Subject: A drawing robot arm for our customers' machines

Hello,

We supply machine builders, who fit our equipment into drawing and marking stations and into exhibits that work among visitors. They keep asking for a six-axis collaborative robot arm that draws with a felt pen and can take a gripper instead. We expect to sell 1,000 a year. It should be middle-priced: well finished, but no showpiece.

It must reach 910 mm from its upright axis to the centre of the wrist and carry 5 kg, with the load's centre up to 100 mm from the middle of the tool face, ahead or to one side. We need 1 m/s at full reach, repeatability of ±0.05 mm, and at least one full turn about the base. Two people lift it into place, so 40 kg at most.

The base bolts to our tables with four M8 bolts on a 185 mm square, within 250 mm across and 350 mm deep, with its own connectors but without our cables' hoods. The tool face is ISO 9409-1-31.5-4-M5. Our cabinet holds the 200 V servo amplifiers and the 24 V brake supply; its two cables end in size 10B hoods. Grippers need two air lines and a 24 V M12 socket. No cable or hose may show between the base and those outlets.

The pen is a 10 mm plotter pen. It must give way by at least 5 mm on an uneven board, press with no more than 3 N, and come off by hand.

Visitors stand beside it, indoors. It must stop on contact as ISO/TS 15066 asks, leave 25 mm for a finger wherever links fold together, show its state by a lamp, and be guided and taught from the arm itself. Dust and splashes: IP54.

You have machining, sheet metal, welding, painting and assembly in house, and the usual outside firms for castings, forgings, extrusions, plastics, rubber, gears and electronics.

Regards

**Design reasoning**

**What the stretched arm asks**

The worst static case is the arm held out level with 5 kg, 100 mm beyond the tool face. I place the shoulder axis J2 90 mm ahead of the upright axis J1, then 405 mm to J3 and 415 mm to J5: 90 + 405 + 415 = 910 mm. The tool face is 95 mm further on. About J2 the load's lever is 1,015 mm, so it asks 5 × 9.81 × 1.015 = 50 N m. I estimate the links and their drives at another 73, so J2 must hold about 123 N m.

The alternative is J2 directly over J1, which gives equal reach to front and rear without turning J1. Both links grow, the load's share rises to 54 N m and the links' to about 81. That makes 135 N m against a size 32 strain wave reducer rated at 137. The offset keeps a tenth in hand, so I take it.

**Hollow joints**

The harness must stay inside, and the pen must not show backlash. Strain wave reducers with a hollow shaft and a crossed roller bearing at the output answer both. Counting on 65% of the motor's torque after losses and warmth, each axis gets the lesser of the reducer's rating and motor × ratio × 0.65:

- J1 and J2: 2.4 × 100 × 0.65 = 156 N m from the motor, so the reducer's 137 counts. J2 needs 123.
- J3: 0.64 × 150 × 0.65 = 62 N m. It needs 30 for the load and about 20 for the links.
- J4: 0.32 × 100 × 0.65, taken as 20 N m. With the wrist bent square, the load asks 5 × 9.81 × 0.195 = 9.6, and the wrist about 1 more.
- J5: the flat reducer's 16 N m, for the same demand.
- J6: 5.4 N m. A load 100 mm off the axis asks 4.9.

A 200 W servo of 0.64 N m at J2 would need 123 / (0.64 × 0.65) = 296:1 in all, or 6,100 rpm at 124°/s, so J1 and J2 get frameless motors 100 mm across, in line with the reducer. The same stack at J3 is 107 mm deep from its seat and would stand 31 mm out of the upper arm's cover. There a square servo sits beside the axis and drives by toothed belt, 40 to 60 teeth, into 100:1. J4 has 24 to 48 teeth into 50:1, and J5 has equal pulleys into 100:1. The belts run before the reducers, so their error is divided. J6 has a small frameless motor, in line. Every motor has a spring-applied brake and an absolute encoder.

The belts are tensioned by sliding each motor's steel plate in slots. The J4 plate also slides 2.5 mm inward, so that its belt comes in on the motor's pulley and passes over the larger one.

**Castings round the drives**

The base, collar, turret, upper arm, elbow, forearm and wrist are A356, sand cast with walls mostly 4 mm, then machined and painted. Milling the upper arm from solid means a block of about 554 × 190 × 138 mm, or 39 kg, nearly all of it chips. Die casting would be quicker, but steel cores can't be drawn out of a bent, hollow turret, and 1,000 a year won't carry seven such tools. A sand core doesn't mind. The seats are machined afterwards, and on a reducer's output a link is centred by a 3 mm deep pilot and clocked by one diamond pin. The pin is pressed in while the link is bare, so no bearing feels the force.

The upper arm has to be open for the harness and the J3 motor, and an open channel twists easily. I stand a 5 mm wall inside it and close it with a 3.42 mm aluminium lid on 22 M5 screws. That makes a box, at an estimated 70 kN m/rad in twist, still to be tested. The forearm is shallow near J5, so two 6 mm ribs stand up under its cover there.

Six PC-ABS covers, 2.5 mm thick, close the openings of the moving links. Each sits on foam, 1.5 mm free, and moulded collars stop it at 1 mm, so the screws can't crush the seal. The turret's dome also closes against a leaning arch, where 3 mm foam goes to 2.1.

**Keeping water out where links turn**

J1 to J5 close on each other with a 1 mm gap. A pressed NBR ring sits in a milled groove in one rim, and its lip is bent 0.6 mm by the other. Its foot is 2.9 mm wide in a 2.4 mm groove, so it holds by its own squeeze. At J6 a bought shaft seal runs on the tool flange. An M3 screw in the forearm's flank shuts a port for the leak test.

**A harness that twists**

A slip ring at J1 would have to pass 5 × (4 + 2 + 7) = 65 circuits for motors, brakes and encoders alone, where the bore is 22.5 mm. Instead the wires, screened cables and two 3 mm hoses pass through plastic sleeves, loose and greased, tied on either side of each joint at mid travel. J1 has 570 mm of free length for 240° each way, and a loop in the base takes part of it by bending. J4 has 200° over 300 mm, or 667°/m. J5 has 120° over 235 mm, or 511°/m, but if all of it gathers in the 100 mm near the axis it is 1,200°/m. I reckon a loose screened cable bears about 770, so the harnesses are wear parts, and J5's isn't shown to last: even stopped at 90° it could see 900. Its ties and sleeve must be changed so that 120° spreads over at least 120 / 770 = 0.16 m, and its life tested, before release. There are three harnesses, joined by plugs in the upper arm and in the forearm, so that one can be changed alone.

The hoses end at the elbow; the M12 socket and six keys are in the forearm's flank. A lit arc about 62 mm wide at the upper arm's tip shows the state. The two connectors go on a panel behind the base, where a box gives their plugs room.

**The pen**

A cup on the tool face takes the pen holder by three pairs of magnets. The pen slides 6 mm against a spring of 0.5 mm wire, 8.5 mm mean diameter. With six working coils its rate is 71,000 × 0.5⁴ / (8 × 8.5³ × 6) = 0.15 N/mm. Fitted 8 mm short, it presses with 1.2 N, rising to 2.1 N.

**Building and servicing it**

The built-in drives are stacked on the bench and go in whole. Work runs from the base outward: J1 drive, collar, turret, J2 drive, upper arm, J3 drive, elbow, forearm with its two drives, wrist, J6 drive, tool flange. The upper harnesses are threaded after that, and lid and covers close the arm. Milled flats at each seam from J1 to J5 line up at zero for setting the encoders. The cell that keeps their turn counts lies in the base; the connector panel can be set aside, still plugged in, on a service loop 210 mm long.

**Against the brief**

- Reach 910 mm: met.
- 5 kg, 100 mm out: the torque is met on every axis at rest; J2 and J6 have only about a tenth left. Moving with the full load is to be tested.
- 1 m/s at full reach: met; J1 at 124°/s gives 2.16 × 0.91 = 1.97 m/s.
- ±0.05 mm: to be tested.
- A full turn: met, ±240°.
- 40 kg: met. With the pen tool the parts add up to 36.1 kg and the harnesses to an estimated 0.7, so the arm weighs about 36.8 kg.
- Table holes and tool face: met, with four 9 mm holes for M8 on a 185 mm square, and four M5 on a 31.5 mm circle in the face of a 40 mm spigot. Base 220 mm across and 315 deep with connectors, of 250 and 350 allowed: met.
- Connectors, air, M12 socket, nothing showing up to the outlets: met. Beyond them a gripper's hoses and cable run outside and have to follow the wrist's turns.
- Pen: 6 mm of give for the 5 asked and 2.1 N of the 3 allowed, met. It comes off by hand; the magnets' pull is to be tested.
- Stopping on contact: to be tested. It is sensed from motor current, with no skin sensor.
- 25 mm for a finger: missed at J5. Even before 90° the wrist's barrel, 44 mm in radius, starts to swing under the forearm's neck, whose underside is only 47.5 mm from the barrel's axis. Before any arm goes out among visitors, the controller must stop J5 short of 90° each way instead of at 120°, which costs the wrist over a quarter of its fold; the angle that leaves a finger 25 mm there, and whether the pen can still draw within it, have still to be worked out. The model doesn't have this limit yet: its J5 still turns to 120° each way. At J2 and J3 it is 26 at the tightest in my layout, to be measured. The J3 motor's bulge costs range for it: J2 goes 148° forward but 108° back, J3 133° and 110°. The table and the base's box are barred zones in the controller.
- Lamp: it shows the state, but can't be seen from behind the arm's tip. Whether that will do for visitors on that side, or a second lamp is needed, is a question for you that is still open. Guiding and teaching: the keys are there; to be tested with the controller.
- IP54: to be tested.
- Middle price: not costed.

Two more weak spots are mine. The loop in the base bends to about 18 mm radius where 20 is usual, and the J5 and J6 motors run at up to 6,000 rpm because their flat reducers need 100:1. The loop has to be laid wider, and the makers of those motors and reducers must confirm the speed, or both axes be slowed.

design.py (build123d, millimetres) builds the pieces and their assembly, and ends with product, the parts list, where each made piece names the folder of its shop programs. Part 1 of 4:

FILE: design.py
"""Six-axis collaborative arm, reach 910, payload 5 kg, with a pen on its flange."""
import math
from functools import cache
from types import SimpleNamespace as Sizes

from build123d import *


# ---------------------------------------------------------------- axes
SHOULDER_HEIGHT = 400
SHOULDER_OFFSET = 90  # J2 ahead of J1
UPPER_ARM = 405  # J2 to J3
FOREARM = 415  # J3 to J5
FLANGE_REACH = 95  # J5 to the tool face
POSE = {"J1": -32, "J2": 43.5, "J3": 115.5, "J4": 72, "J5": 66, "J6": 0}  # J1 from +x, J2 from upright, J3 and J5 from stretched
GAP = 1  # between two links that turn on each other
WALL = 4  # castings
COVER_WALL, COVER_ROUND = 2.5, 1.2  # mouldings, and their inside corners

# Frames of the links. Turret: x forward, y away from the upper arm. The others: x along the link, z along J2, J3 or J5.
TURRET = Rot(0, 0, POSE["J1"])
ARM = TURRET * Pos(SHOULDER_OFFSET, 0, SHOULDER_HEIGHT) * Rot(90, 0, 0) * Rot(0, 0, 90 - POSE["J2"])
ELBOW = ARM * Pos(UPPER_ARM, 0, 0) * Rot(0, 0, -POSE["J3"])
FORE = ELBOW * Rot(-POSE["J4"], 0, 0)
WRIST = FORE * Pos(FOREARM, 0, 0) * Rot(0, 0, POSE["J5"])
TOOL = WRIST * Pos(FLANGE_REACH, 0, 0) * Rot(0, 90, 0) * Rot(0, 0, POSE["J6"])

# ---------------------------------------------------------------- outer shapes
FOOT, FOOT_HEIGHT, FOOT_CORNER = 220, 19, 8
BARREL_D, BASE_HEIGHT = 184, 197
BOX_WIDTH, BOX_BACK, BOX_CORNER = 146, 168, 10
NECK_D, J1_SEAM = 146, 249
J2_SEAM, J2_RIM_D = 80, 164  # this rim and the next leave 3.5 of cast wall outside their seals' grooves
J3_SEAM, J3_RIM_D = 62, 132
J4_SEAM, J4_RIM_D = 97, 114
J5_SEAM, J5_RIM_D = 45, 104

# Sections that fan round a bend: inner point, outer point, half width, fullness (2 is an ellipse), lean of the width about y.
TURRET_SECTIONS = [
    ((0, -73, 250), (0, 73, 250), 73, 2, 0),
    ((-1, -73, 268), (4, 76, 271), 74, 2, 1),
    ((3, -72, 294), (27, 89, 306), 78, 2.1, 9),
    ((25, -71, 313.5), (62, 101, 353), 81, 2.25, 22),
    ((42.5, -72, 323.5), (93, 104, 403), 82, 2.35, 30),
    ((47.5, -74, 327.5), (118, 85, 446), 83, 2.3, 30),
    ((48.5, -76, 328.5), (130, 32, 469.5), 83, 2.1, 30),
    ((49, -78, 329), (131.5, -30, 471.8), 83, 2, 30),
]
TURRET_LEAN = 30
ELBOW_SECTIONS = [  # inner x, z; outer x, z; half width, fullness
    (66, 60.5, -78, 38, 68.5, 2.05),
    (67, 59, -87, 2, 71.5, 2.25),
    (68, 58, -79, -39, 73, 2.5),
    (71, 57.5, -46, -66, 72, 2.5),
    (77, 57, 4, -70, 68, 2.25),
    (86, 57, 53, -64, 62, 2.05),
]
# Forearm: x, bottom z, top z, z of the widest line, half width, fullness (2 is an ellipse) below and above.
FOREARM_SECTIONS = [
    (98, -57, 57, 0, 57, 2, 2),
    (120, -63, 58, 2, 58, 2.2, 2.1),
    (150, -71, 68, 20, 60, 2.8, 2.6),
    (185, -77, 88, 48, 62, 3.6, 3.2),
    (220, -80, 95, 60, 62, 4, 3.4),
    (245, -79, 95, 60, 61, 4, 3.4),
    (261, -70, 95, 60, 61, 4, 3.4),
    (273, -46, 95, 60, 60, 4, 3.4),
    (302, 24, 95, 60, 59, 4, 3.4),
    (313, 41, 95, 61, 59, 4, 3.4),
    (332, 47.5, 95, 62, 57, 4, 3.4),
    (405, 47.5, 95, 62, 53, 4, 3.4),
    (FOREARM, 47.5, 95, 62, 53, 4, 3.4),
]
# Under the cover, two deep ribs run from the J5 motor's bridges through the shallow neck onto the J5 seat: outline in x and z, place, thickness
NECK_RIB = [(222, 52), (222, 61), (280, 86), (372, 86), (396, 68), (396, 57), (366, 57), (366, 50), (330, 49.5), (314, 44), (302, 29), (290, 52)]
NECK_RIB_Y, NECK_RIB_THICK = 30, 6
# Upper arm: half widths at J2, knee and J3, measured at the cover's seam.
KNEE = (245, 50)
ARM_HALF = (69, 58, 56)
KNEE_ROUND = (70, 45)  # outside, inside of the bend
ARM_INNER, ARM_SEAM, ARM_TOP, ARM_EDGE = 82, 98, 139, 37
# Under the cover, a deep wall and a lid screwed onto it close the arm to a box
WEB, WEB_INSET, WEB_TOP, WEB_END = 5, 16, 120, UPPER_ARM + 9
WEB_EYES, WEB_EYE_LEVELS = {"knee": (236, 89), "arm tip": (303, 73)}, (104, 114)  # for cable ties
LID_THICK, LID_INSET, LID_BOSS, LID_THREAD, LID_NOTCH = 3.42, 21.5, 10, 10, (64, 30)  # the notch lets the harness arch into J3
LID_STATIONS = {1: (-38, -5, 38, 82, 126, 170, 215, 262, 318, 362, 406), -1: (-36, 0, 42, 84, 126, 168, 210, 272, 316, 360, 404)}  # x of the screws, outside and inside the bend
KEEL_START, KEEL_BOTTOM = 40, 66  # from the knee on, the floor sinks between the bulge and the J3 seat
# The J3 motor's bulge: z, four corners, corner radius. Its far side lies close round the motor, so that a finger has room beside it at the ends of J2 and J3
BULGE_SECTIONS = [
    (97, (136, -14), (322, -2), (326, 62), (164, 78), 18),
    (82, (147, -33), (314, -22), (319, 77), (184, 85), 18),
    (62, (160, -49), (300, -20), (306, 81), (204, 84), 18),
    (40, (168, -58), (291, -11), (296, 81), (219, 82), 18),
    (16, (173, -58), (288, -5), (292, 80), (223, 80), 18),
    (-2, (182, -46), (286, -2), (290, 78), (225, 78), 18),
    (-13, (202, -20), (282, 7), (285, 74), (228, 74), 16),
    (-18, (222, 4), (276, 17), (279, 67), (234, 67), 12),
]
BULGE_ROOM = [
    (94, (146, -11), (315, 0), (319, 62), (174, 75), 14),
    (82, (155, -24), (308, -15), (313, 72), (189, 80), 14),
    (62, (167, -42), (294, -14), (300, 76), (208, 79), 14),
    (40, (174, -51), (286, -6), (291, 76), (223, 77), 14),
    (16, (179, -50), (283, -1), (287, 75), (227, 75), 14),
    (-2, (190, -36), (281, 4), (285, 73), (229, 73), 14),
    (-9, (205, -14), (278, 9), (281, 70), (231, 70), 13),
    (-13, (222, 5), (275, 17), (277, 66), (235, 66), 11),
]
HUB_BOTTOM, HUB_EDGE = -4, 32  # the wrist's dome about J5
NOSE_D, NOSE_BACK, NOSE_EDGE, NOSE_FRONT = 88, -14, 41, 87  # its barrel about J6

# ---------------------------------------------------------------- drives
PITCH = {2: 0.4, 2.5: 0.45, 3: 0.5, 4: 0.7, 5: 0.8}
CLEARANCE = {2: 2.4, 2.5: 2.9, 3: 3.4, 4: 4.5, 5: 5.5}
CAP_HEAD = {2: (3.8, 1.5), 2.5: (4.5, 2), 3: (5.5, 2.5), 4: (7, 3), 5: (8.5, 4), 8: (13, 6)}  # ISO 4762: head, key
BUTTON_HEAD = {3: (5.7, 1.65, 2), 4: (7.6, 2.2, 2.5)}  # ISO 7380: head, height, key
SLIP = 0.04  # off the shaft of a pilot
HOUSING_PLAY = 0.12  # off a motor housing in its link, and off the spigot of its end shield
LEAD_IN = 0.5
EDGE_BREAK = 0.3  # on cut edges that a hand meets
PILOT = 3  # depth of the recess that centres a link on a reducer
PIN_PRESS, PIN_PLAY = 0.02, 0.01  # the diamond pin that clocks it: its shank (r6) in the link, its head (g6) in the reducer
PIN_STEP, PIN_OVER = 1, 1.7  # its head is so much thicker than its shank, and longer than thick: trapped between the link and its hole's floor


def reducer(size, ratio, grams, od, flange, pcd, bolts, m, body, depth, face, length, bore, shaft, out_d, out_pcd, out_bolts, out_m, in_d, in_pcd, in_m, plate, eye):
    """A strain wave unit seats on z = 0 with its output up. plate and eye: thickness and bore of the link that it carries."""
    return Sizes(**locals(), input_end=face + 1 - length)


SIZE_32 = reducer("32", 100, (3060, 900, 400), 147, 11, 132, 12, 5, 115, 32.5, 25, 65.5, 36, 44, 97, 72, 12, 5, 54, 45, 4, 9.5, 56)
SIZE_25 = reducer("25", 100, (1470, 430, 200), 115, 9, 102, 12, 4, 90, 27.5, 21, 55.5, 29, 35, 76, 57, 12, 4, 42, 35.5, 3, 7, 44)
SIZE_20 = reducer("20", 50, (950, 280, 130), 95, 8, 84, 12, 3, 74, 25.5, 19, 51.5, 21, 26, 62, 46, 8, 4, 34, 27.5, 3, 7, 34)
# The wrist's flat units are ordered with their input shafts cut short at both ends.
SIZE_17 = reducer("17 flat", 100, (330, 130, 70), 84, 6, 74, 8, 3, 64, 11, 13, 31, 21, 26, 54, 40, 8, 3, 34, 27.5, 3, 6, 30)
SIZE_14 = reducer("14 flat", 100, (220, 130, 45), 74, 6, 66, 8, 3, 56, 9, 12, 28, 14, 18, 53, 47, 8, 3, 27, 20.5, 3, 4, 20)

J1_SEAT = Pos(0, 0, 190) * Rot(0, 0, 90)  # in the base
J2_SEAT = Pos(SHOULDER_OFFSET, -57, SHOULDER_HEIGHT) * Rot(90, 0, 0) * Rot(0, 0, 210)  # in the turret
J3_SEAT = Pos(UPPER_ARM, 0, J3_SEAM + GAP) * Rot(180, 0, 0)  # in the upper arm
J4_SEAT = Pos(113, 0, 0) * Rot(0, -90, 0)  # in the forearm
J5_SEAT = Pos(FOREARM, 0, 53) * Rot(180, 0, 0)  # in the forearm
J6_SEAT = Pos(70, 0, 0) * Rot(0, 90, 0)  # in the wrist
# The faces that the reducers' outputs carry, z toward the reducer.
FLIP = Rot(180, 0, 0)
J1_FACE = Pos(0, 0, J1_SEAT.position.Z + SIZE_32.face) * FLIP  # on the turret
J2_FACE = Pos(0, 0, SIZE_32.face - J2_SEAT.position.Y) * FLIP  # on the upper arm
J3_FACE = Pos(0, 0, J3_SEAT.position.Z - SIZE_25.face)  # on the elbow
J4_FACE = J4_SEAT * Pos(0, 0, SIZE_20.face) * FLIP  # on the elbow
J5_FACE = Pos(0, 0, J5_SEAT.position.Z - SIZE_17.face)  # on the wrist
SEAL_D = {"J1": 143, "J2": 157, "J3": 125, "J4": 108, "J5": 96}  # outside of each face seal's groove
SEAL_WIDTH, SEAL_DEPTH, SEAL_PRESS, SEAL_SQUEEZE = 2.4, 2, 0.5, 0.6
SHAFT_SEAL_D, SHAFT_SEAL_WIDTH = 78, 5  # J6: it runs on the tool flange
GAUGE_DEPTH, GAUGE_LENGTH = 0.7, 3  # a flat on each side of a joint's seam: at zero both lie in one plane


def built_in(gear, d, stack, length, air_d, bore, rim, cup_d, cup_flange, cup_end, hub_screw, shaft, shaft_bore, bearing, shield, shield_pcd, shield_m, shield_screw,
             brake_d, brake, encoder, encoder_bore, brake_pcd, brake_m, brake_screw, encoder_screw, post, spline, wave):
    """A frameless motor with bearing, brake and encoder, stacked below a reducer's seat.
    spline: root and tip of the brake's hub; wave: bore, thickness and free height of the washer that preloads the bearing;
    encoder_bore: through the floor of the encoder's case, where the tip of a large motor's cable sleeve runs."""
    stack_top = -gear.depth - 4 - (length - stack) / 2
    brake_top = cup_end - shield
    encoder_top = brake_top - brake
    return Sizes(**locals(), hub_end=gear.input_end + 4 - hub_screw, end=encoder_top - encoder, ring_bore=shaft - 2, flat=shaft / 2 - 0.8,
                 ring_flat=shaft / 2 - 1.5, bearing_top=cup_end + 1, bearing_end=cup_end + 1 - bearing[1], encoder_pilot=shaft + 15, encoder_thread=encoder_screw - encoder + 1)


LARGE_MOTOR = built_in(SIZE_32, 100, 15, 27, 75, 62, 3, 122, 5, -68, 25, 35, 29, (47, 7), 9, 111, 4, 16, 78, 20, 10, 27, 70, 3, 25, 16, (11.2, 45.5), (40, 42.5), (43, 0.5, 3))
SMALL_MOTOR = built_in(SIZE_14, 50, 8, 16, 35, 26, 2.5, 60, 3, -35, 16, 12, 6, (21, 5), 7, 54.5, 2, 12, 38, 12, 8, 6, 32, 2, 16, 12, (8.4, 23.5), (16.5, 18), (18.3, 0.2, 2.4))
WINDING_GAP = 2  # from the end windings to the housing
STACK_PILOT = 1.2  # the spigots that centre the brake in the end shield, and the encoder in the brake
SPLINES, GRUB = 12, 3  # teeth of a brake's hub; length of the set screws in that hub and in the encoder's ring
# Keys are DIN 6885 A, in the sizes that such motors come with: width, length, depth in the shaft, depth in the hub. Sockets: motor, brake, encoder.
SERVO_60 = Sizes(watts=200, square=60, pilot=50, pcd=70, m=4, flange=7.5, screw=12, shaft=14, stator=50, brake=26, encoder=16, grams=(560, 260, 400, 80),
                 key=(5, 16, 3, 2.3), hub=28, set_screw=(4, 5), sockets=((-12, -18), (-2, -18), (9, -18)))
SERVO_40 = Sizes(watts=100, square=40, pilot=30, pcd=46, m=3, flange=5.5, screw=10, shaft=8, stator=46, brake=22, encoder=16, grams=(250, 100, 160, 50),
                 key=(3, 14, 1.8, 1.4), hub=17, set_screw=(3, 3), sockets=((0, -18), (0, -28), (0, -37)))
SERVO_SHAFT, SERVO_SOCKET_HEIGHT = 25, 4.4
SERVO_PLUGS = {"motor": ("Micro-Fit 2x2", (8.4, 8.4)), "brake": ("JST PA 2", (7, 7.6)), "encoder": ("JST GH 7", (6, 12))}
MOTOR_PLATE, BRIDGE = 4.76, 11  # and the width of the cast bars that carry it
PAD_D, PAD_RISE, J4_PAD = 10, 1.5, 9  # milled pads under motor plates, earth lugs and the J4 motor's standoffs
BELT_PITCH, BELT_WIDTH, BELT_LAND, BELT_BACK = 3, 9, 0.38, 0.8  # HTD 3M
BELT_TAKE_UP = 1.5
PULLEY_FACE, PULLEY_FLANGE, PULLEY_HUB = 10, 1, 7.5


def belt_drive(gear, servo, small, large, teeth, toward, sockets, slots, slack=1.5, behind=False):
    """toward: where the motor lies from the reducer, sockets: where they look, in degrees about the seat. slots: the plate's screws, from the motor;
    slack: how far they let it slide inward; behind: the motor stands behind its belt, not beside its reducer."""
    spare = (teeth - (small + large) / 2) * BELT_PITCH
    span = (spare + math.sqrt(spare ** 2 - 2 * ((large - small) * BELT_PITCH / math.pi) ** 2)) / 4
    x, y = span * math.cos(math.radians(toward)), span * math.sin(math.radians(toward))
    level = gear.input_end - 2
    return Sizes(**locals(), screws=[(x + u, y + v) for u, v in slots])


J3_BELT = belt_drive(SIZE_25, SERVO_60, 40, 60, 156, 195.3, 180, [(-43, -25), (-43, 23), (41, 2)])
J4_BELT = belt_drive(SIZE_20, SERVO_40, 24, 48, 67, 180, 270, [(23.5, -37), (23.5, 37), (45, -43), (45, 43)], slack=2.5, behind=True)
J5_BELT = belt_drive(SIZE_17, SERVO_40, 44, 44, 150, 180, 90, [(-29, -13), (-29, 13), (29, 0)])
J3_PLATE_LEVEL, J4_DECK, J4_STANDOFF, J5_PLATE_LEVEL = -23.5, 11, 35, -7  # from the seats
# Cable sleeves: reducer, outside, bore, where they end below the seat.
SLEEVES = {"32": (SIZE_32, 26.5, 22.5, LARGE_MOTOR.end - 2), "25": (SIZE_25, 26.3, 23, SIZE_25.input_end - 11),
           "20": (SIZE_20, 18.6, 16, SIZE_20.input_end - 11), "17": (SIZE_17, 18.6, 16, SIZE_17.input_end - 10)}
SLEEVE_EAR, SLEEVE_ROUND = 2, 1
SLEEVE_RIM = 1.5  # the flange lies on its link all round, so that the tube can't rock on its ears
STAY_THICK, STAY_WIDTH, STAY_TOE, STAY_FOOT, STAY_HEIGHT, STAY_HOLE = 1.52, 10, 4.8, 6.5, 45, 5.2
ELBOW_STAY = Sizes(thick=2.66, foot=17, height=87)  # reaches into the cap, so that the harness runs far along both J3 and J4
STAY_EYE = (4, 6)  # keeps the tie from sliding off: across, below the tip
J4_STAY = (25.5, 0)  # on the J4 motor's plate
# Tie mounts: where each stands, and the way of the harness there in degrees.
ARM_TIES, ARM_TIE_LEVEL = {(84, 17): 14}, 93
FORE_TIES, FORE_TIE_LEVEL = {(282, -40): 0, (335, -40): 0}, 64
FORE_EARTH = (J5_BELT.x - J5_BELT.slots[-1][0], -44)  # on a bridge of the J5 motor, from the J5 seat
WRIST_TIES, WRIST_TIE_LEVEL = {(-31, 0): 90}, 35

# ---------------------------------------------------------------- base
FOOT_HOLES, FOOT_HOLE_D, FOOT_WASHER = 185, 9, 1.6
FOOT_PAD, FOOT_RELIEF, DATUM_WIDTH, DATUM_DEPTH = 45, 5, 100, 5
BASE_DECK = 12
COLLAR_D, COLLAR_SPIGOT, COLLAR_PCD, COLLAR_SHOULDER = 178, 169, 159, 18
COLLAR_RELIEF = 0.3  # under its shoulder: it seats only on the end of its spigot, where the screws pull
BOTTOM_D, BOTTOM_PCD, BOTTOM_THICK = 180, 160, 1.52
PANEL = Location(Plane((0, BOX_BACK + 1, 100), (-1, 0, 0), (0, 1, 0)))
PANEL_SIZE, PANEL_WINDOW, PANEL_THICK = (120, 150), (94, 124), 4.76
PANEL_LAND, PANEL_LAND_SIZE = PANEL * Pos(0, -10), (PANEL_SIZE[0] + 2, PANEL_SIZE[1] + 30)  # the milled face under it
PANEL_SCREWS = [(x, y) for x in (-53.5, 53.5) for y in (-68, 0, 68)]
CONNECTORS, CONNECTOR_SIZE, CONNECTOR_CUT = [(0, 41), (0, -21)], (93, 43), (65, 35)  # bulkhead housings of size 10B
CONNECTOR_SCREWS = [(x, y) for x in (-41.5, 41.5) for y in (-16, 16)]
INNER_SOCKETS = {  # on each connector's back: plug, place, size
    "Motor connector": {"power A": ("Mini-Fit 2x5", (-12, 8), (24, 11)), "brakes": ("DF11 12", (16, 8), (15, 5.5)), "power B": ("Micro-Fit 2x8", (0, -8), (28, 9))},
    "Signal connector": {"signals": ("DF11 20", (-12, 8), (23, 5.5)), "backup": ("DF11 8", (16, 8), (11, 5.5)),
                         "encoders A": ("DF11 22", (-15, -8), (25, 5.5)), "encoders B": ("DF11 24", (15, -8), (27, 5.5))},
}
PANEL_AIR, PANEL_EARTH, AIR_THREAD = [(-10, -53), (10, -53)], [(-36, -53), (36, -53)], 10  # earth: outside, inside
BASE_EARTH, BASE_EARTH_THREAD = PANEL * Pos(41, 10, -7), 8  # an ear in the panel's window
SEALING_WASHER = 1
BASE_FLOOR = FOOT_RELIEF + WALL + 1
FOOT_DOWELS, FOOT_DOWEL_D = [(-100, -75), (100, -75)], 6
BRACKET = Pos(36, 120, BASE_FLOOR)  # carries the battery board, and the harness on its lug
BRACKET_SIZE, BRACKET_THICK, BRACKET_SCREWS = (44, 66), 3.04, [(0, -22), (0, 22)]
BRACKET_LUG, BRACKET_LUG_WIDTH, BRACKET_LUG_HEIGHT, BRACKET_EYE = (-29, -26), 14, 40, (6, 12)  # eye for the tie: across, below the tip
BATTERY_BOARD_SIZE, BATTERY_SCREWS, SPACER = (44, 66), [(x, y) for x in (-17.5, 17.5) for y in (-28.5, 28.5)], 2
BATTERY_SPACER = 6  # clears the cell holder's pins
CELL_HOLDER, CELL_HOLDER_HOLES = (5.5, -26), [(-6, 2.75), (6, 49.25)]  # its plus pin, and its fixing holes from there
BATTERY_BOARD = BRACKET * Pos(0, 0, BRACKET_THICK + BATTERY_SPACER)

# ---------------------------------------------------------------- lamp, keypad, tool
LAMP_ARC, LAMP_HEIGHT, LAMP_DEPTH = 68, 7, 4
LAMP_BOARD = Pos(UPPER_ARM, 0, J3_SEAT.position.Z + SIZE_25.depth + SPACER)
LAMP_BOARD_RADII, LAMP_BOARD_ARC, LAMP_SCREWS = (32, 48), 124, [(22, -32), (22, 32)]
BOARD = 1.6
KEYPAD = Location(Plane((238, 59, 26), (-1, 0, 0), (0, 1, 0)))
BEZEL_SIZE, BEZEL_THICK, KEY_POCKET, KEY_POCKET_DEPTH, KEY_WINDOW = (78, 38), 3.04, (58, 30), 6, (22, 12)
BEZEL_SEAT, BEZEL_SEAT_CORNER = (BEZEL_SIZE[0] + 1, BEZEL_SIZE[1] + 1), 5.5  # milled into the flank
BEZEL_SCREWS, BEZEL_THREAD = [(x, y) for x in (-34, 34) for y in (-12, 12)], 6
KEYS, KEY_D = [(x, y) for y in (6.5, -6.5) for x in (-18, 0, 18)], 9
SERVICE = Location(Plane((153, 57, 20), (-1, 0, 0), (0, 1, 0)))  # the tool socket's seat
SERVICE_SIZE, TOOL_SOCKET_THREAD = (26, 26), 16
AIR_SEAT, AIR_SEAT_SIZE, AIR_WALL, AIR_OUTLETS = Pos(64, 0, -58) * FLIP, (19, 76), 7, [(0, -10), (0, 10)]  # on the elbow's far side
HOSE = 3
TEST_PORT = Location(Plane((246, -57.5, 0), (1, 0, 0), (0, -1, 0)))  # a sunk screw in the forearm's flank shuts the port for the leak test
TEST_POCKET, TEST_THREAD = (16, 8), 6
FLANGE_SPIGOT, FLANGE_RECESS, FLANGE_PCD, FLANGE_STEP = 40, 20, 31.5, 6  # ISO 9409-1-31.5-4-M5
NICKEL_ROOM = 0.02  # the recess is turned so much over, to be H7 when plated
FLANGE_D, FLANGE_THICK = 70, FLANGE_REACH - J6_SEAT.position.X - SIZE_14.face  # its land runs past both faces of the J6 seal
J6_FACE = Pos(0, 0, -FLANGE_THICK) * FLIP  # on the tool flange
FLANGE_SINK_D, FLANGE_SINK = 6, 3.2  # its own screws lie below the shoulder, and leave the whole spigot free
O_RING, O_RING_CORD, O_RING_SEAT = 20, 1.5, 1.15  # under the flange, round the hollow shaft
CUP_D, CUP_HEIGHT, CUP_FLOOR = 88, 31, 16
STEM_D, DISC_D, DISC_THICK, HOLDER_END = 20, 76, 14, 49
MAGNET_PCD, MAGNET_D, MAGNET_THICK, MAGNET_SEAT, MAGNET_THREAD = 58, 12, 3, 12.5, 8
STEM_END, PLUG_THREAD, PLUG_PITCH, PLUG_END, PEN_TRAVEL = 2, 12, 1.5, 8, 6
PEN_D, PEN_SHOULDER, PEN_BACK, PEN_TIP = 10, 43, 22, 61
GASKET, FOAM = 1, 1.5  # a gasket as fitted, and free
STOP_RING = {3: 6, 4: 8}  # as thick as the fitted gasket: moulded on the covers, DIN 988 rings under the plates


# ---------------------------------------------------------------- lofting
def lofted(rings):
    """A smooth solid through closed rings of points."""
    return Solid.make_loft([Wire([Edge.make_spline(ring, periodic=True, parameters=list(range(len(ring) + 1)))]) for ring in rings])


def fanned(rings):
    """The same through rings that fan round a bend."""
    skin = Face.make_surface_from_array_of_points(list(zip(*[ring + ring[:1] for ring in rings])), tol=0.01, min_deg=3, max_deg=3)
    return Solid(Shell([skin, *(Face(Wire([edge])) for edge in skin.edges() if edge.is_closed)]))


def superellipse(count, first, second):
    """Points round a unit superellipse whose two halves have a fullness each."""
    for k in range(count):
        c, s = math.cos(2 * math.pi * k / count), math.sin(2 * math.pi * k / count)
        power = first if c > 0 else second
        r = (abs(c) ** power + abs(s) ** power) ** (-1 / power)
        yield r * c, r * s


def oval(inner, outer, half, full, across):
    """A ring from one point to the other, half wide along across."""
    inner, outer = Vector(inner), Vector(outer)
    return [(inner + outer) / 2 + (inner - outer) / 2 * c + Vector(across) * half * s for c, s in superellipse(36, 2, full)]


def spaced(outline, count):
    return outline.positions([k / count for k in range(count)])


def half_section(x, bottom, top, widest, half, below, above):
    """Two quarters of superellipses that meet at the widest line."""
    points = [Vector(x, half * s, widest + c * (top - widest if c > 0 else widest - bottom)) for c, s in superellipse(120, above, below)]
    curve = Edge.make_spline(points[:61])
    return [curve.position_at(k / 20) for k in range(21)]


def eased(rows, count):
    """Rows at even steps, on curves that pass through the given ones and never overshoot them."""
    steps = [math.hypot(b[0] - a[0], b[1] - a[1]) for a, b in zip(rows, rows[1:])]
    rates = [[(v - u) / h for u, v in zip(a, b)] for a, b, h in zip(rows, rows[1:], steps)]
    slopes = [rates[0], *([2 * p * q / (p + q) if p * q > 0 else 0 for p, q in zip(a, b)] for a, b in zip(rates, rates[1:])), rates[-1]]
    out = []
    for i in range(count):
        s, k = i * sum(steps) / (count - 1), 0
        while k < len(steps) - 1 and s > steps[k]:
            s, k = s - steps[k], k + 1
        t, h = s / steps[k], steps[k]
        out.append([(1 + 2 * t) * (1 - t) ** 2 * a + t * (1 - t) ** 2 * h * p + t * t * (3 - 2 * t) * b + t * t * (t - 1) * h * q
                    for a, b, p, q in zip(rows[k], rows[k + 1], slopes[k], slopes[k + 1])])
    return out


def inside(body, wall, around=32, along=21):
    """The smaller loft that lies one wall inside a loft, and ends in the same two planes."""
    skin = body.faces().sort_by(SortBy.AREA)[-1]
    ends = [Plane(face) for face in body.faces().filter_by(GeomType.PLANE)]
    rings = [[skin.position_at(i / around, k / (along - 1)) - skin.normal_at(i / around, k / (along - 1)) * wall for i in range(around)] for k in range(along)]
    for k in (0, -1):
        end = min(ends, key=lambda plane: sum(abs((p - plane.origin).dot(plane.z_dir)) for p in rings[k]))
        rings[k] = [p - end.z_dir * (p - end.origin).dot(end.z_dir) for p in rings[k]]
    return fanned(rings)


def leaning(degrees):
    return Vector(math.cos(math.radians(degrees)), 0, -math.sin(math.radians(degrees)))


@cache
def turret_body(wall):
    if wall:
        return inside(turret_body(0), wall)
    hub, up = Vector(SHOULDER_OFFSET, -J2_SEAM, SHOULDER_HEIGHT), leaning(TURRET_LEAN - 90) * J2_RIM_D / 2
    sections = [*TURRET_SECTIONS, (hub - up, hub + up, J2_RIM_D / 2, 2, TURRET_LEAN)]
    return fanned([oval(inner, outer, half, full, leaning(lean)) for inner, outer, half, full, lean in sections])


@cache
def elbow_body(wall):
    if wall:
        return inside(elbow_body(0), wall)
    r3, r4 = J3_RIM_D / 2, J4_RIM_D / 2
    sections = [(r3, J3_SEAM, -r3, J3_SEAM, r3, 2), *ELBOW_SECTIONS, (J4_SEAM, r4, J4_SEAM, -r4, r4, 2)]
    return fanned([oval((x0, 0, z0), (x1, 0, z1), half, full, (0, 1, 0)) for x0, z0, x1, z1, half, full in sections])


@cache
def forearm_flank(wall):
    """One side of the forearm's skin, or of the room inside it."""
    if wall:
        skin = forearm_flank(0)
        ribs = [[skin.position_at(i / 20, k / 35) - skin.normal_at(i / 20, k / 35) * math.copysign(wall, skin.normal_at(0.5, 0.5).Y) for i in range(21)] for k in range(36)]
        for k in (0, -1):
            ribs[k] = [Vector(FOREARM_SECTIONS[k][0], p.Y, p.Z) for p in ribs[k]]
    else:
        ribs = [half_section(*row) for row in eased(FOREARM_SECTIONS, 32)]
    ribs = [[Vector(p.X, p.Y if 0 < k < 20 else 0, p.Z) for k, p in enumerate(rib)] for rib in ribs]
    return Shell.make_loft([Wire([Edge.make_spline(rib, [(0, rib[1].Y, 0), (0, -rib[-2].Y, 0)], parameters=list(range(21)), scale=False)]) for rib in ribs]).face()


@cache
def forearm_body(wall):
    """Both flanks, closed by turning their last section about J5."""
    flank = forearm_flank(wall)
    first, *_, last = flank.edges().sort_by(Axis.X)
    tip = Face.revolve(last, 180, Axis((FOREARM, 0, 0), (0, 0, -1)))
    return Solid(Shell([Face(Wire([first, first.mirror(Plane.XZ)])), flank, tip, flank.mirror(Plane.XZ)])).fix()


def arm_outline(inset=0):
    """The upper arm seen along J2: two round ends and a rounded knee."""
    centres, radii = [Vector(0, 0), Vector(KNEE), Vector(UPPER_ARM, 0)], [half - inset for half in ARM_HALF]
    with BuildSketch() as outline:
        with BuildLine():
            tips, knees = [], []
            for side in (1, -1):
                flanks = []
                for end, way in ((0, side), (2, -side)):
                    run = centres[1] - centres[end]
                    normal = run.normalized().rotate(Axis.Z, way * math.degrees(math.acos((radii[end] - radii[1]) / run.length)))
                    flanks.append((centres[end] + normal * radii[end], normal))
                (a, na), (b, nb) = flanks
                knees.append(centres[1] + (na + nb) * radii[1] / (1 + na.dot(nb)))
                tips.append((a, b))
                Polyline(a, knees[-1], b)
            ThreePointArc(tips[0][0], (-radii[0], 0), tips[1][0])
            ThreePointArc(tips[0][1], (UPPER_ARM + radii[2], 0), tips[1][1])
        make_face()
        for knee, radius in zip(knees, (KNEE_ROUND[0] - inset, KNEE_ROUND[1] + inset)):
            fillet(outline.vertices().sort_by_distance(knee)[0], radius)
    return outline.sketch


@cache
def arm_crown(wall):
    """The upper arm's outer side, from the seam up."""
    with BuildPart() as crown:
        extrude(Pos(0, 0, ARM_SEAM) * arm_outline(wall), ARM_TOP - ARM_SEAM - wall, dir=(0, 0, 1))
        draft(crown.faces().filter_by(Plane.XY, reverse=True), Plane.XY.offset(ARM_SEAM), 3)
        fillet(crown.edges().group_by(Axis.Z)[-1], ARM_EDGE - wall)
    return crown.part


@cache
def bulge_body(wall):
    rings = []
    for z, *corners, radius in BULGE_ROOM if wall else BULGE_SECTIONS:
        ring = []
        for k, corner in enumerate(corners):
            before, here, after = (Vector(*corners[(k + i) % 4], z) for i in (-1, 0, 1))
            a, b = here + (before - here).normalized() * radius * 1.4, here + (after - here).normalized() * radius * 1.4
            c = after + (here - after).normalized() * radius * 1.4
            ring += [a * (1 - t) ** 2 + here * 2 * t * (1 - t) + b * t * t for t in (0, 0.25, 0.5, 0.75)]
            ring += [b + (c - b) * t for t in (0, 0.25, 0.5, 0.75)]
        rings.append(spaced(Edge.make_spline(ring[2:] + ring[:2], periodic=True), 32))
    return lofted(rings)


@cache
def wrist_body(wall):
    with BuildPart() as wrist:
        with BuildSketch(Plane.XZ) as hub:
            with Locations((0, HUB_BOTTOM + wall)):
                Rectangle(J5_RIM_D / 2 - wall, J5_SEAM - HUB_BOTTOM - wall, align=Align.MIN)
            fillet(hub.vertices().group_by(Axis.X)[-1].sort_by(Axis.Y)[0], HUB_EDGE - wall)
        revolve(axis=Axis.Z)
        with BuildSketch(Plane.XZ) as nose:
            with Locations((NOSE_BACK + wall, 0)):
                Rectangle(NOSE_FRONT - NOSE_BACK - wall, NOSE_D / 2 - wall, align=Align.MIN)
            fillet(nose.vertices().group_by(Axis.X)[0].sort_by(Axis.Y)[-1], NOSE_EDGE - wall)
        revolve(axis=Axis.X)
    return wrist.part


# ---------------------------------------------------------------- features
UP = (Align.CENTER, Align.CENTER, Align.MIN)
HERE, CENTRE = Location(), [(0, 0)]


def circle_of(pcd, count, start=None):
    """Points on a bolt circle, half a step off the x axis unless a start angle is given."""
    turns = [math.radians((180 / count if start is None else start) + 360 * k / count) for k in range(count)]
    return [(pcd / 2 * math.cos(t), pcd / 2 * math.sin(t)) for t in turns]


def boss(frame, points, d, z0, z1, mode=Mode.ADD):
    with Locations(*[frame * Pos(x, y, min(z0, z1)) for x, y in points]):
        Cylinder(d / 2, abs(z1 - z0), align=UP, mode=mode)


def drill(frame, points, d, z0, z1):
    boss(frame, points, d, z0, z1, Mode.SUBTRACT)


def tap(frame, points, m, top, depth, through=False):
    """Threads down from top; a blind one has its core hole two and a half pitches deeper."""
    hole = Solid.make_cylinder(m / 2, depth + 1, Plane.XY.offset(-depth))
    if not through:
        hole = hole.fuse(Solid.make_cylinder((m - PITCH[m]) / 2, depth, Plane.XY.offset(-depth - 2.5 * PITCH[m])))
    add([frame * Pos(x, y, top) * hole for x, y in points], mode=Mode.SUBTRACT)


def slab(frame, size, corner, z0, z1, mode=Mode.ADD):
    with BuildSketch(Plane(frame * Pos(0, 0, min(z0, z1)))) as outline:
        RectangleRounded(*size, corner) if corner else Rectangle(*size)
    extrude(outline.sketch, abs(z1 - z0), mode=mode)


def turned(profile, frame=HERE, mode=Mode.ADD):
    """A profile of (diameter, z) turned about z."""
    face = Face(Wire.make_polygon([(d / 2, 0, z) for d, z in profile]))
    add(frame * Solid.revolve(face, 360, Axis.Z), mode=mode)


def bored(frame, top, steps):
    """A stepped bore of (diameter, floor) down from top, with a lead-in at each mouth."""
    profile = [(0, top + 1), (steps[0][0] + 2 * LEAD_IN, top + 1)]
    for d, floor in steps:
        profile += [(d + 2 * LEAD_IN, top), (d, top - LEAD_IN), (d, floor)]
        top = floor
    turned([*profile, (0, top)], frame, Mode.SUBTRACT)


def reducer_seat(seat):
    """The bores and threads that take a reducer's flange."""
    bored(seat.frame, seat.top, seat.steps)
    tap(seat.frame, circle_of(seat.gear.pcd, seat.gear.bolts), seat.gear.m, seat.floor, seat.thread, seat.through)


def seal_groove(name):
    outer, inner = SEAL_D[name], SEAL_D[name] - 2 * SEAL_WIDTH
    turned([(inner, 1), (outer, 1), (outer, -SEAL_DEPTH), (inner, -SEAL_DEPTH)], RIMS[name].grooved, Mode.SUBTRACT)


def gauge_flat(name, rim):
    slab(rim * Pos(RIMS[name].d / 2 - GAUGE_DEPTH + 8, 0), (16, 50), 0, -GAUGE_LENGTH, 1, Mode.SUBTRACT)


def ear_turn(gear):
    return 135 if gear is SIZE_17 else 90  # in the wrist the ears pass between the cap's lugs


def sleeve_screws(gear):
    return circle_of(gear.out_pcd, 2, ear_turn(gear))


def output_seat(seat):
    """The pilot, screw holes and pin hole by which a link sits on a reducer's output, and the threads for its cable sleeve and earth wire."""
    gear = seat.gear
    bored(seat.frame, seat.top, seat.steps)
    drill(seat.frame, circle_of(gear.out_pcd, gear.out_bolts), CLEARANCE[gear.out_m], 1, -gear.plate - 1)
    drill(seat.frame, [(gear.out_pcd / 2, 0)], gear.out_m - PIN_STEP, 1, -gear.plate - 1)
    tap(seat.frame, sleeve_screws(gear) + seat.bond, 3, 0, gear.plate + 1, through=True)


def screw_pad(seat):
    """Left standing in a link's room: the ring that the output screws bear on."""
    gear = seat.gear
    drill(seat.frame, CENTRE, seat.pad, -gear.plate, 2 - gear.plate)


def housing(frame, gear, top, steps, floor, thread, through=False):
    return Sizes(**locals())


def carried(frame, gear, top, steps=(), bond=0):
    return Sizes(frame=frame, gear=gear, top=top, steps=[*steps, (gear.out_d, 0), (gear.eye, -gear.plate - 1)], pad=gear.out_pcd + CAP_HEAD[gear.out_m][0] + 2,
                 bond=circle_of(gear.out_pcd, 1, bond) if bond else [])


J2_RIM, J3_RIM = J2_SEAM + J2_SEAT.position.Y, J3_SEAM - J3_FACE.position.Z
J4_RIM, J5_RIM = J4_SEAT.position.X - J4_SEAM - GAP, J5_SEAM - J5_FACE.position.Z
CUP_SEAT = -LARGE_MOTOR.cup_flange
BASE_J1 = housing(J1_SEAT, SIZE_32, BASE_HEIGHT - J1_SEAT.position.Z, [(COLLAR_SPIGOT, CUP_SEAT), (LARGE_MOTOR.cup_d, CUP_SEAT - BASE_DECK - 1)], CUP_SEAT, BASE_DECK + 0.5, True)
TURRET_J1 = carried(J1_FACE, SIZE_32, PILOT, bond=240)
TURRET_J2 = housing(J2_SEAT, SIZE_32, J2_RIM, [(SIZE_32.od + 1, CUP_SEAT), (LARGE_MOTOR.cup_d, CUP_SEAT - BASE_DECK - 1)], CUP_SEAT, BASE_DECK + 0.5, True)
ARM_J2 = carried(J2_FACE, SIZE_32, PILOT, bond=30)
ARM_J3 = housing(J3_SEAT, SIZE_25, 0, [(SIZE_25.body, -SIZE_25.depth - 0.5)], 0, 9)
ELBOW_J3 = carried(J3_FACE, SIZE_25, J3_RIM, [(SIZE_25.od + 1, PILOT)], bond=210)
ELBOW_J4 = carried(J4_FACE, SIZE_20, PILOT)
FORE_J4 = housing(J4_SEAT, SIZE_20, J4_RIM, [(SIZE_20.od + 5, 0), (SIZE_20.body, -J4_DECK - 1)], 0, J4_DECK + 0.5, True)
FORE_J5 = housing(J5_SEAT, SIZE_17, J5_SEAT.position.Z - J5_SEAM - GAP, [(SIZE_17.od + 1, 0), (SIZE_17.body, -10)], 0, 8.5, True)
WRIST_J5 = carried(J5_FACE, SIZE_17, J5_RIM, [(SIZE_17.od + 4, PILOT)], bond=225)
J6_RIM = NOSE_FRONT - J6_SEAT.position.X
WRIST_J6 = housing(J6_SEAT, SIZE_14, J6_RIM, [(SHAFT_SEAL_D, J6_RIM - SHAFT_SEAL_WIDTH), (SIZE_14.od + 1, -SMALL_MOTOR.cup_flange), (SMALL_MOTOR.cup_d, -12)], -SMALL_MOTOR.cup_flange, 8.5, True)
BULKHEAD = J2_SEAT.position.Y - CUP_SEAT + BASE_DECK  # y of the turret's wall that carries J2
# The two rims of each joint, in their links: z out of the face, x toward the gauge flat. At J6 the gauge sits on the flange's spigot and dowel.
RIMS = {
    "J1": Sizes(d=NECK_D, grooved=Pos(0, 0, J1_SEAM) * Rot(0, 0, 90), plain=Pos(0, 0, J1_SEAM + GAP) * Rot(0, 180, 0)),
    "J2": Sizes(d=J2_RIM_D, grooved=J2_SEAT * Pos(0, 0, J2_RIM) * Rot(0, 0, 150), plain=Pos(0, 0, J2_SEAM + GAP) * FLIP * Rot(0, 0, 90)),
    "J3": Sizes(d=J3_RIM_D, grooved=Pos(0, 0, J3_SEAM) * Rot(0, 0, 90), plain=J3_SEAT * Rot(0, 0, -90)),
    "J4": Sizes(d=J4_RIM_D, grooved=J4_SEAT * Pos(0, 0, J4_RIM) * Rot(0, 0, 90), plain=J4_FACE * Pos(0, 0, PILOT) * Rot(0, 0, -90)),
    "J5": Sizes(d=J5_RIM_D - 3, grooved=Pos(0, 0, J5_SEAM) * Rot(0, 0, 90), plain=J5_SEAT * Pos(0, 0, FORE_J5.top) * Rot(0, 0, -90)),
    "J6": Sizes(d=NOSE_D, plain=J6_SEAT * Pos(0, 0, J6_RIM) * Rot(0, 0, 90)),
}


# ---------------------------------------------------------------- covers
RIM_WIDTH, RIM_THICK, LUG_D, LUG_DEPTH, COVER_THREAD = 7, 6, 11, 13, 8
BELLY_REACH = 112
NOTCHED = ("arm", "forearm")  # covers whose screw wells open to the side
ARM_COVER_HOLE = 4.8  # ISO 273 coarse, for the shrinkage of so long a moulding
TURRET_WALL = Plane((0, BULKHEAD, 0), (-1, 0, 0), (0, 1, 0))
# The turret's milled arch leans back from the dome's flat seam, so that the screws draw the dome into an open corner, face on onto both gaskets
ARCH_LEAN, ARCH_SKEW, ARCH_FOOT = 20, 20, -67
ARCH_GAP, ARCH_FOAM, ARCH_WIDTH = 2.1, 3, 6  # its gasket, fitted and free: thick enough for the play of the screws
DOME_CORNER = Pos(ARCH_FOOT, BULKHEAD) * Rot(0, 0, ARCH_SKEW)  # on the flat seam, x along the arch
ARCH = DOME_CORNER * Rot(ARCH_LEAN - 90, 0, 180)
DOME_SIDE = Plane(ARCH)


def cut_plane(x, z, tilt):
    """A cover's seam: through x, z and square to the link's middle plane, its normal tilted from +z toward +x."""
    return Pos(x, 0, z) * Rot(0, tilt, 0)


# Each cover is the part of its link's skin beyond a plane. Its screws stand by inset inside the seam, near the points given.
COVERS = {
    "turret": Sizes(body=turret_body, seam=cut_plane(60, 395, -30), m=4, inset=10, near=[(-124, 24), (-55, 88), (45, 100), (106, 43)]),
    "arm": Sizes(body=arm_crown, seam=cut_plane(0, ARM_SEAM, 0), m=4, inset=8, near=[(110, -44), (233, -12), (419, -54), (80, 82), (215, 104), (405, 58), (-66, -14)]),
    "elbow": Sizes(body=elbow_body, seam=cut_plane(-14, -14, -135), m=4, inset=9, near=[(-42, -62), (-42, 62), (48, -60), (48, 60)]),
    "forearm": Sizes(body=forearm_body, seam=cut_plane(0, 66, 0), m=4, inset=8, near=[(x, y) for x in (186, 302, 414) for y in (-60, 60)]),
    "belly": Sizes(body=forearm_body, seam=cut_plane(208, -27, 157), m=4, inset=8, near=[(x, y) for x in (20, -58) for y in (-56, 56)]),
    "wrist": Sizes(body=wrist_body, seam=cut_plane(0, -4, -143), m=3, inset=8, near=[(52, -20), (52, 20), (-22, -40), (-22, 40)]),
}


def beyond(name, z):
    """All that lies past a cover's seam, in the seam's frame."""
    reach = BELLY_REACH if name == "belly" else 500
    return Solid.make_box(2 * reach, 400, 200, Plane((-reach, -200, z)))


@cache
def cover_blank(name, wall=0):
    """The skin beyond a seam, or the room inside it, with z square to the seam."""
    cover = COVERS[name]
    part = ((cover.seam.inverse() * cover.body(wall)) & beyond(name, GASKET)).solid()
    return part.split(DOME_SIDE.offset(ARCH_GAP), Keep.TOP) if name == "turret" else part


@cache
def seam_outline(name):
    cover = COVERS[name]
    part = (cover.seam.inverse() * cover.body(0)) & beyond(name, GASKET)
    return Pos(0, 0, -GASKET) * part.faces().filter_by(GeomType.PLANE).sort_by(Axis.Z)[0]


@cache
def inset_points(name, inset, count):
    points = spaced(seam_outline(name).outer_wire(), count)
    turn = math.copysign(1, sum(a.cross(b).Z for a, b in zip(points, points[1:] + points[:1])))
    return [p + Vector(0, 0, turn).cross(points[(k + 1) % count] - points[k - 1]).normalized() * inset for k, p in enumerate(points)]


@cache
def cover_screws(name):
    """Each screw's x and y, and the way from it to the seam in degrees."""
    cover, seam = COVERS[name], inset_points(name, 0, 300)
    nearest = [min(range(300), key=lambda k: (seam[k] - Vector(near)).length) for near in cover.near]
    spots = inset_points(name, cover.inset, 300)
    return [(round(spots[k].X * 2) / 2, round(spots[k].Y * 2) / 2, math.degrees(math.atan2(seam[k].Y - spots[k].Y, seam[k].X - spots[k].X))) for k in nearest]


def screw_points(name):
    return [(x, y) for x, y, _ in cover_screws(name)]


@cache
def opening(name):
    """The hole in the casting under a cover: inside the rim, round the screws' lugs."""
    with BuildSketch() as hole:
        if name == "arm":
            add(arm_outline(RIM_WIDTH - 1))
        else:
            with BuildLine():
                Spline(*[(p.X, p.Y) for p in inset_points(name, RIM_WIDTH, 48)], periodic=True)
            make_face()
        with Locations(*[Pos(x, y) * Rot(0, 0, way) * Pos(4, 0) for x, y, way in cover_screws(name)]):
            SlotCenterToCenter(8, LUG_D + COVERS[name].m - 4, mode=Mode.SUBTRACT)
        if name == "turret":
            split(bisect_by=TURRET_WALL)
    return hole.sketch


def rim_of(name):
    """In a link's room: leaves the rim and its lugs under a cover standing, and opens the hole between them."""
    seam = COVERS[name].seam
    add(seam * beyond(name, -RIM_THICK), mode=Mode.SUBTRACT)
    with BuildSketch(Plane(seam).offset(-LUG_DEPTH)) as lugs:
        with Locations(*[Pos(x, y) * Rot(0, 0, way) * Pos(12, 0) for x, y, way in cover_screws(name)]):
            SlotCenterToCenter(24, LUG_D + COVERS[name].m - 4)
    extrude(lugs.sketch, LUG_DEPTH, dir=Plane(seam).z_dir, mode=Mode.SUBTRACT)
    extrude(seam * Pos(0, 0, -RIM_THICK) * opening(name), RIM_THICK + 3, dir=Plane(seam).z_dir)


def cover_threads(name):
    tap(COVERS[name].seam, screw_points(name), COVERS[name].m, 0, COVER_THREAD)


def cover_hole(name):
    return ARM_COVER_HOLE if name == "arm" else CLEARANCE[COVERS[name].m]


def off_seam(edge):
    return edge.bounding_box().max.Z > GASKET + 0.1


@cache
def cover_outside(name):
    """A cover before it is hollowed, with the wells that its screws sink into."""
    hole, floor = cover_hole(name), GASKET + COVER_WALL
    well = CAP_HEAD[COVERS[name].m][0] + 1
    with BuildPart() as outside:
        add(cover_blank(name))
        if name == "wrist":  # the crease between hub and nose
            fillet(outside.edges().filter_by(GeomType.BSPLINE).filter_by(off_seam), COVER_ROUND)
        if name in NOTCHED:
            with BuildSketch(Plane.XY.offset(floor)):
                with Locations(*[Pos(x, y) * Rot(0, 0, way) * Pos(7, 0) for x, y, way in cover_screws(name)]):
                    SlotCenterToCenter(14, well)
            extrude(amount=56, taper=-1, mode=Mode.SUBTRACT)
            drill(HERE, screw_points(name), hole, 0, floor + 1)
        else:
            for x, y in screw_points(name):
                turned([(0, 0), (hole, 0), (hole, floor), (well, floor), (well + 2, floor + 56), (0, floor + 56)], Pos(x, y), Mode.SUBTRACT)
    return outside.part

@cache
def cover_room(name):
    """The hollow of a cover, round the wells' walls and the webs that tie them to the side."""
    d = CAP_HEAD[COVERS[name].m][0] + 5
    with BuildPart() as room:
        add(cover_blank(name, COVER_WALL))
        with BuildSketch() as wells:
            with Locations(*[Pos(x, y) * Rot(0, 0, way) * Pos(6, 0) for x, y, way in cover_screws(name)]):
                SlotCenterToCenter(12, d)
        extrude(amount=60, taper=-1, mode=Mode.SUBTRACT)
        if name != "elbow":  # the elbow cap's wells have no rounds
            fillet(room.edges(Select.NEW).filter_by(off_seam), COVER_ROUND)
    return room.part


def stop_collars(name):
    """Under each well; they carry the gasket, and meet the casting when it is squeezed by a third."""
    hole, d = cover_hole(name), STOP_RING[COVERS[name].m]
    with BuildPart() as collars:
        for x, y in screw_points(name):
            turned([(hole + 0.2, 0), (d - 0.2, 0), (d, GASKET), (hole, GASKET)], Pos(x, y))
    return collars.solids()


def cover(name):
    with BuildPart() as shell:
        add(cover_outside(name))
        add(cover_room(name), mode=Mode.SUBTRACT)
        add(stop_collars(name))
    return shell.part


def gasket(name):
    """Foam, drawn at its free thickness. Each hole is stretched over one of its cover's collars."""
    hole = STOP_RING[COVERS[name].m] - 1
    with BuildPart() as seal:
        with BuildSketch():
            add(seam_outline(name))
            add(opening(name), mode=Mode.SUBTRACT)
            with Locations(*screw_points(name)):
                Circle(hole / 2 + 3.2)
                Circle(hole / 2, mode=Mode.SUBTRACT)
            if name == "turret":
                split(bisect_by=DOME_SIDE)
        extrude(amount=FOAM, dir=(0, 0, 1))
    return seal.part


def make_arch_gasket():
    """Between the dome's open side and the turret's wall. Its feet press into the flat gasket."""
    outer, inner = [(ARCH.inverse() * cover_blank("turret", wall)).faces().filter_by(Plane.XY)[0] for wall in (0, ARCH_WIDTH)]
    with BuildPart() as seal:
        with BuildSketch():
            add(Pos(0, 0, -ARCH_GAP) * outer)
            add(Pos(0, 0, -ARCH_GAP) * inner, mode=Mode.SUBTRACT)
            Rectangle(400, GASKET, mode=Mode.SUBTRACT)
        extrude(amount=ARCH_FOAM, dir=(0, 0, 1))
    return seal.part


def make_turret_dome():
    return cover("turret")


def make_arm_cover():
    return cover("arm")


def make_elbow_cap():
    return cover("elbow")


def make_forearm_cover():
    return cover("forearm")


def make_belly_cover():
    return cover("belly")


def make_wrist_cap():
    return cover("wrist")


def make_turret_gasket():
    return gasket("turret")


def make_arm_gasket():
    return gasket("arm")


def make_elbow_gasket():
    return gasket("elbow")


def make_forearm_gasket():
    return gasket("forearm")


def make_belly_gasket():
    return gasket("belly")


def make_wrist_gasket():
    return gasket("wrist")


# ---------------------------------------------------------------- castings
FOOT_BOLTS = [(x * FOOT_HOLES / 2, y * FOOT_HOLES / 2) for x in (-1, 1) for y in (-1, 1)]
BOTTOM_SCREWS, COLLAR_SCREWS = circle_of(BOTTOM_PCD, 5, 270), circle_of(COLLAR_PCD, 3, 90)
DECK_UNDERSIDE = J1_SEAT.position.Z + CUP_SEAT - BASE_DECK


def base_tower(wall, z0, z1):
    """The barrel and the box behind it, with one degree of draft."""
    with BuildPart() as tower:
        with BuildSketch(Plane.XY.offset(z0)) as plan:
            Circle(BARREL_D / 2 - wall)
            Rectangle(BOX_WIDTH - 2 * wall, BOX_BACK - wall, align=(Align.CENTER, Align.MIN))
            corners = plan.vertices().filter_by(lambda v: v.Y > 1).sort_by(Axis.Y)
            fillet(corners[:2], 2 * BOX_CORNER + wall)
            fillet(plan.vertices().group_by(Axis.Y)[-1], BOX_CORNER - wall / 2)
        extrude(amount=z1 - z0)
        draft(tower.faces().filter_by(Plane.XY, reverse=True), Plane.XY.offset(FOOT_HEIGHT), 1)
    return tower.part


@cache
def base_outside():
    with BuildPart() as outside:
        with BuildSketch():
            RectangleRounded(FOOT, FOOT, FOOT_CORNER)
        extrude(amount=FOOT_HEIGHT, taper=2)
        fillet(outside.edges().group_by(Axis.Z)[-1], 2)
        add(base_tower(0, 0, BASE_HEIGHT))
        with BuildSketch(Plane.YZ):  # the blend from barrel to foot
            with Locations((BARREL_D / 2 - 6, FOOT_HEIGHT - 3)):
                Rectangle(14, 12, align=Align.MIN)
            with Locations((BARREL_D / 2 + 9.5, FOOT_HEIGHT + 9.7)):
                Circle(10, mode=Mode.SUBTRACT)
        revolve(axis=Axis.Z)
        slab(PANEL_LAND, PANEL_LAND_SIZE, 0, -8, 0)
    return outside.part


@cache
def base_room():
    with BuildPart() as room:
        add(base_tower(WALL, BASE_FLOOR, BASE_HEIGHT - WALL - 1))
        drill(HERE, CENTRE, BARREL_D, DECK_UNDERSIDE + 1, BASE_HEIGHT)
        drill(HERE, COLLAR_SCREWS, 8, DECK_UNDERSIDE, BASE_HEIGHT)
        slab(PANEL_LAND, PANEL_LAND_SIZE, 6, -13, 0, Mode.SUBTRACT)  # the window's frame runs down to the floor, whose risers feed it
        slab(PANEL, PANEL_WINDOW, 10, -14, 3)
        slab(BASE_EARTH * Pos(4, 0), (20, 12), 5, -BASE_EARTH_THREAD, -PAD_RISE, Mode.SUBTRACT)
        drill(BASE_EARTH, CENTRE, PAD_D, -PAD_RISE - 1, 0)
        boss(HERE, CENTRE, BOTTOM_D - 12, -3, FOOT_HEIGHT)
        with BuildSketch(Plane.XY.offset(-3)):
            with PolarLocations(BOTTOM_PCD / 2 + 10, len(BOTTOM_SCREWS), 270):
                SlotCenterToCenter(20, LUG_D)
        extrude(amount=FOOT_HEIGHT + 1, mode=Mode.SUBTRACT)
    return room.part


def make_base():
    with BuildPart() as base:
        add(base_outside())
        add(base_room(), mode=Mode.SUBTRACT)
        with BuildSketch():  # the relief between the four pads
            Rectangle(FOOT - 2 * FOOT_PAD, 2 * FOOT)
            Rectangle(2 * FOOT, FOOT - 2 * FOOT_PAD)
            with Locations((0, FOOT)):
                Rectangle(2 * FOOT, FOOT)
        extrude(amount=FOOT_RELIEF, mode=Mode.SUBTRACT)
        slab(Pos(0, -FOOT / 2 - 15 + DATUM_DEPTH), (DATUM_WIDTH, 30), 10, 0, FOOT_HEIGHT + 1, Mode.SUBTRACT)
        drill(HERE, FOOT_BOLTS, FOOT_HOLE_D, 0, FOOT_HEIGHT)
        drill(HERE, FOOT_DOWELS, FOOT_DOWEL_D, 0, 10)
        drill(HERE, FOOT_DOWELS, FOOT_DOWEL_D - 0.2, 0, 10.6)
        drill(BRACKET, BRACKET_SCREWS, CLEARANCE[3], -BASE_FLOOR, 0)
        reducer_seat(BASE_J1)
        drill(HERE, COLLAR_SCREWS, CLEARANCE[4], DECK_UNDERSIDE - 1, BASE_HEIGHT)
        tap(FLIP, [(x, -y) for x, y in BOTTOM_SCREWS], 4, -FOOT_RELIEF, COVER_THREAD)
        tap(PANEL, PANEL_SCREWS, 4, 0, COVER_THREAD)
        tap(BASE_EARTH, CENTRE, 4, 0, BASE_EARTH_THREAD + 0.5, through=True)
    return base.part


TURRET_SPIGOT = 110


@cache
def turret_outside():
    with BuildPart() as outside:
        add(turret_body(0))
        boss(HERE, CENTRE, TURRET_SPIGOT, J1_FACE.position.Z - PILOT, J1_SEAM + 10)
    return outside.part


@cache
def turret_room():
    with BuildPart() as room:
        add(turret_body(WALL))
        split(bisect_by=Plane.XY.offset(J1_SEAM + GAP + 7))
        split(bisect_by=TURRET_WALL)
        rim_of("turret")
        with BuildPart():  # and under the arch
            add(turret_body(ARCH_WIDTH))
            split(bisect_by=TURRET_WALL)
            split(bisect_by=Plane(COVERS["turret"].seam).offset(2))
        with BuildPart():  # the neck stays hollow under the J2 barrel
            add(turret_body(WALL + 0.5))
            slab(Pos(0, BULKHEAD - 20), (200, 50), 0, J1_SEAM + GAP + 7, SHOULDER_HEIGHT - 75, Mode.INTERSECT)
            drill(J2_SEAT, CENTRE, J2_RIM_D + 6, -40, 40)
            split(bisect_by=Plane(COVERS["turret"].seam).offset(-RIM_THICK - 1), keep=Keep.BOTTOM)
        boss(HERE, CENTRE, TURRET_SPIGOT - 14, J1_FACE.position.Z + SIZE_32.plate - 1, J1_SEAM + 12)
        screw_pad(TURRET_J1)
        with BuildPart():  # the driver's way past the rim to the J1 screws
            boss(HERE, [(x, y) for x, y in circle_of(SIZE_32.out_pcd, SIZE_32.out_bolts) if x < 0 and y < -20] + [(0, -SIZE_32.out_pcd / 2)], 9.5, J1_SEAM + 10, SHOULDER_HEIGHT)
            split(bisect_by=Plane(COVERS["turret"].seam).offset(2.5), keep=Keep.BOTTOM)
    return room.part


def make_turret():
    with BuildPart() as turret:
        add(turret_outside())
        add(COVERS["turret"].seam * beyond("turret", 0).split(DOME_SIDE, Keep.TOP), mode=Mode.SUBTRACT)
        add(turret_room(), mode=Mode.SUBTRACT)
        output_seat(TURRET_J1)
        reducer_seat(TURRET_J2)
        seal_groove("J2")
        gauge_flat("J1", RIMS["J1"].plain)
        gauge_flat("J2", RIMS["J2"].grooved)
        cover_threads("turret")
    return turret.part


ARM_PARTING = ARM_INNER + 4
TO_KNEE = Pos(UPPER_ARM, 0) * Rot(0, 0, math.degrees(math.atan2(KNEE[1], KNEE[0] - UPPER_ARM)))  # on J3, x toward the knee


def arm_keel(wall):
    length = math.dist(KNEE, (UPPER_ARM, 0)) - KEEL_START
    with BuildPart() as keel:
        with BuildSketch(Plane(TO_KNEE * Pos(length / 2, 0, KEEL_BOTTOM + wall))):
            Rectangle(length, 2 * (ARM_HALF[2] - WEB_INSET - wall) - 3)
        extrude(amount=ARM_INNER - KEEL_BOTTOM + 1, taper=-3)
        fillet(keel.edges().group_by(Axis.Z)[0].sort_by(SortBy.LENGTH)[-2:], 8 - wall)
    return keel.part


@cache
def lid_screws():
    line = spaced(arm_outline(LID_INSET).wire(), 2000)
    middle = lambda x: KNEE[1] * min(x / KNEE[0], (UPPER_ARM - x) / (UPPER_ARM - KNEE[0]))
    spots = [min((p for p in line if side * (p.Y - middle(x)) > 0), key=lambda p: abs(p.X - x)) for side, stations in LID_STATIONS.items() for x in stations]
    return [(round(p.X), round(p.Y * 2) / 2) for p in spots]


@cache
def arm_outside():
    with BuildPart() as outside:
        extrude(Pos(0, 0, ARM_INNER) * arm_outline(), ARM_SEAM - ARM_INNER, dir=(0, 0, 1))
        draft(outside.faces().filter_by(Plane.XY, reverse=True), Plane.XY.offset(ARM_SEAM), 3)
        fillet(outside.edges().group_by(Axis.Z)[0], ARM_PARTING - ARM_INNER)
        add(bulge_body(0))
        add(arm_keel(0))
        low, j2, j3 = J2_FACE.position.Z - PILOT, J2_SEAM + GAP, J3_SEAM + GAP
        turned([(0, low), (TURRET_SPIGOT, low), (TURRET_SPIGOT, j2), (J2_RIM_D, j2), (J2_RIM_D + 0.4, ARM_PARTING), (J2_RIM_D - 3, ARM_PARTING + 3), (2 * ARM_HALF[0] - 2, ARM_SEAM - 1), (0, ARM_SEAM - 1)])
        turned([(0, j3), (J3_RIM_D, j3), (J3_RIM_D + 1, ARM_PARTING), (J3_RIM_D - 3, ARM_PARTING + 2.5), (2 * ARM_HALF[2] - 2, ARM_SEAM - LAMP_HEIGHT - 0.5), (0, ARM_SEAM - LAMP_HEIGHT - 0.5)],
               Pos(UPPER_ARM, 0) * Rot(0, 0, 180))
    return outside.part
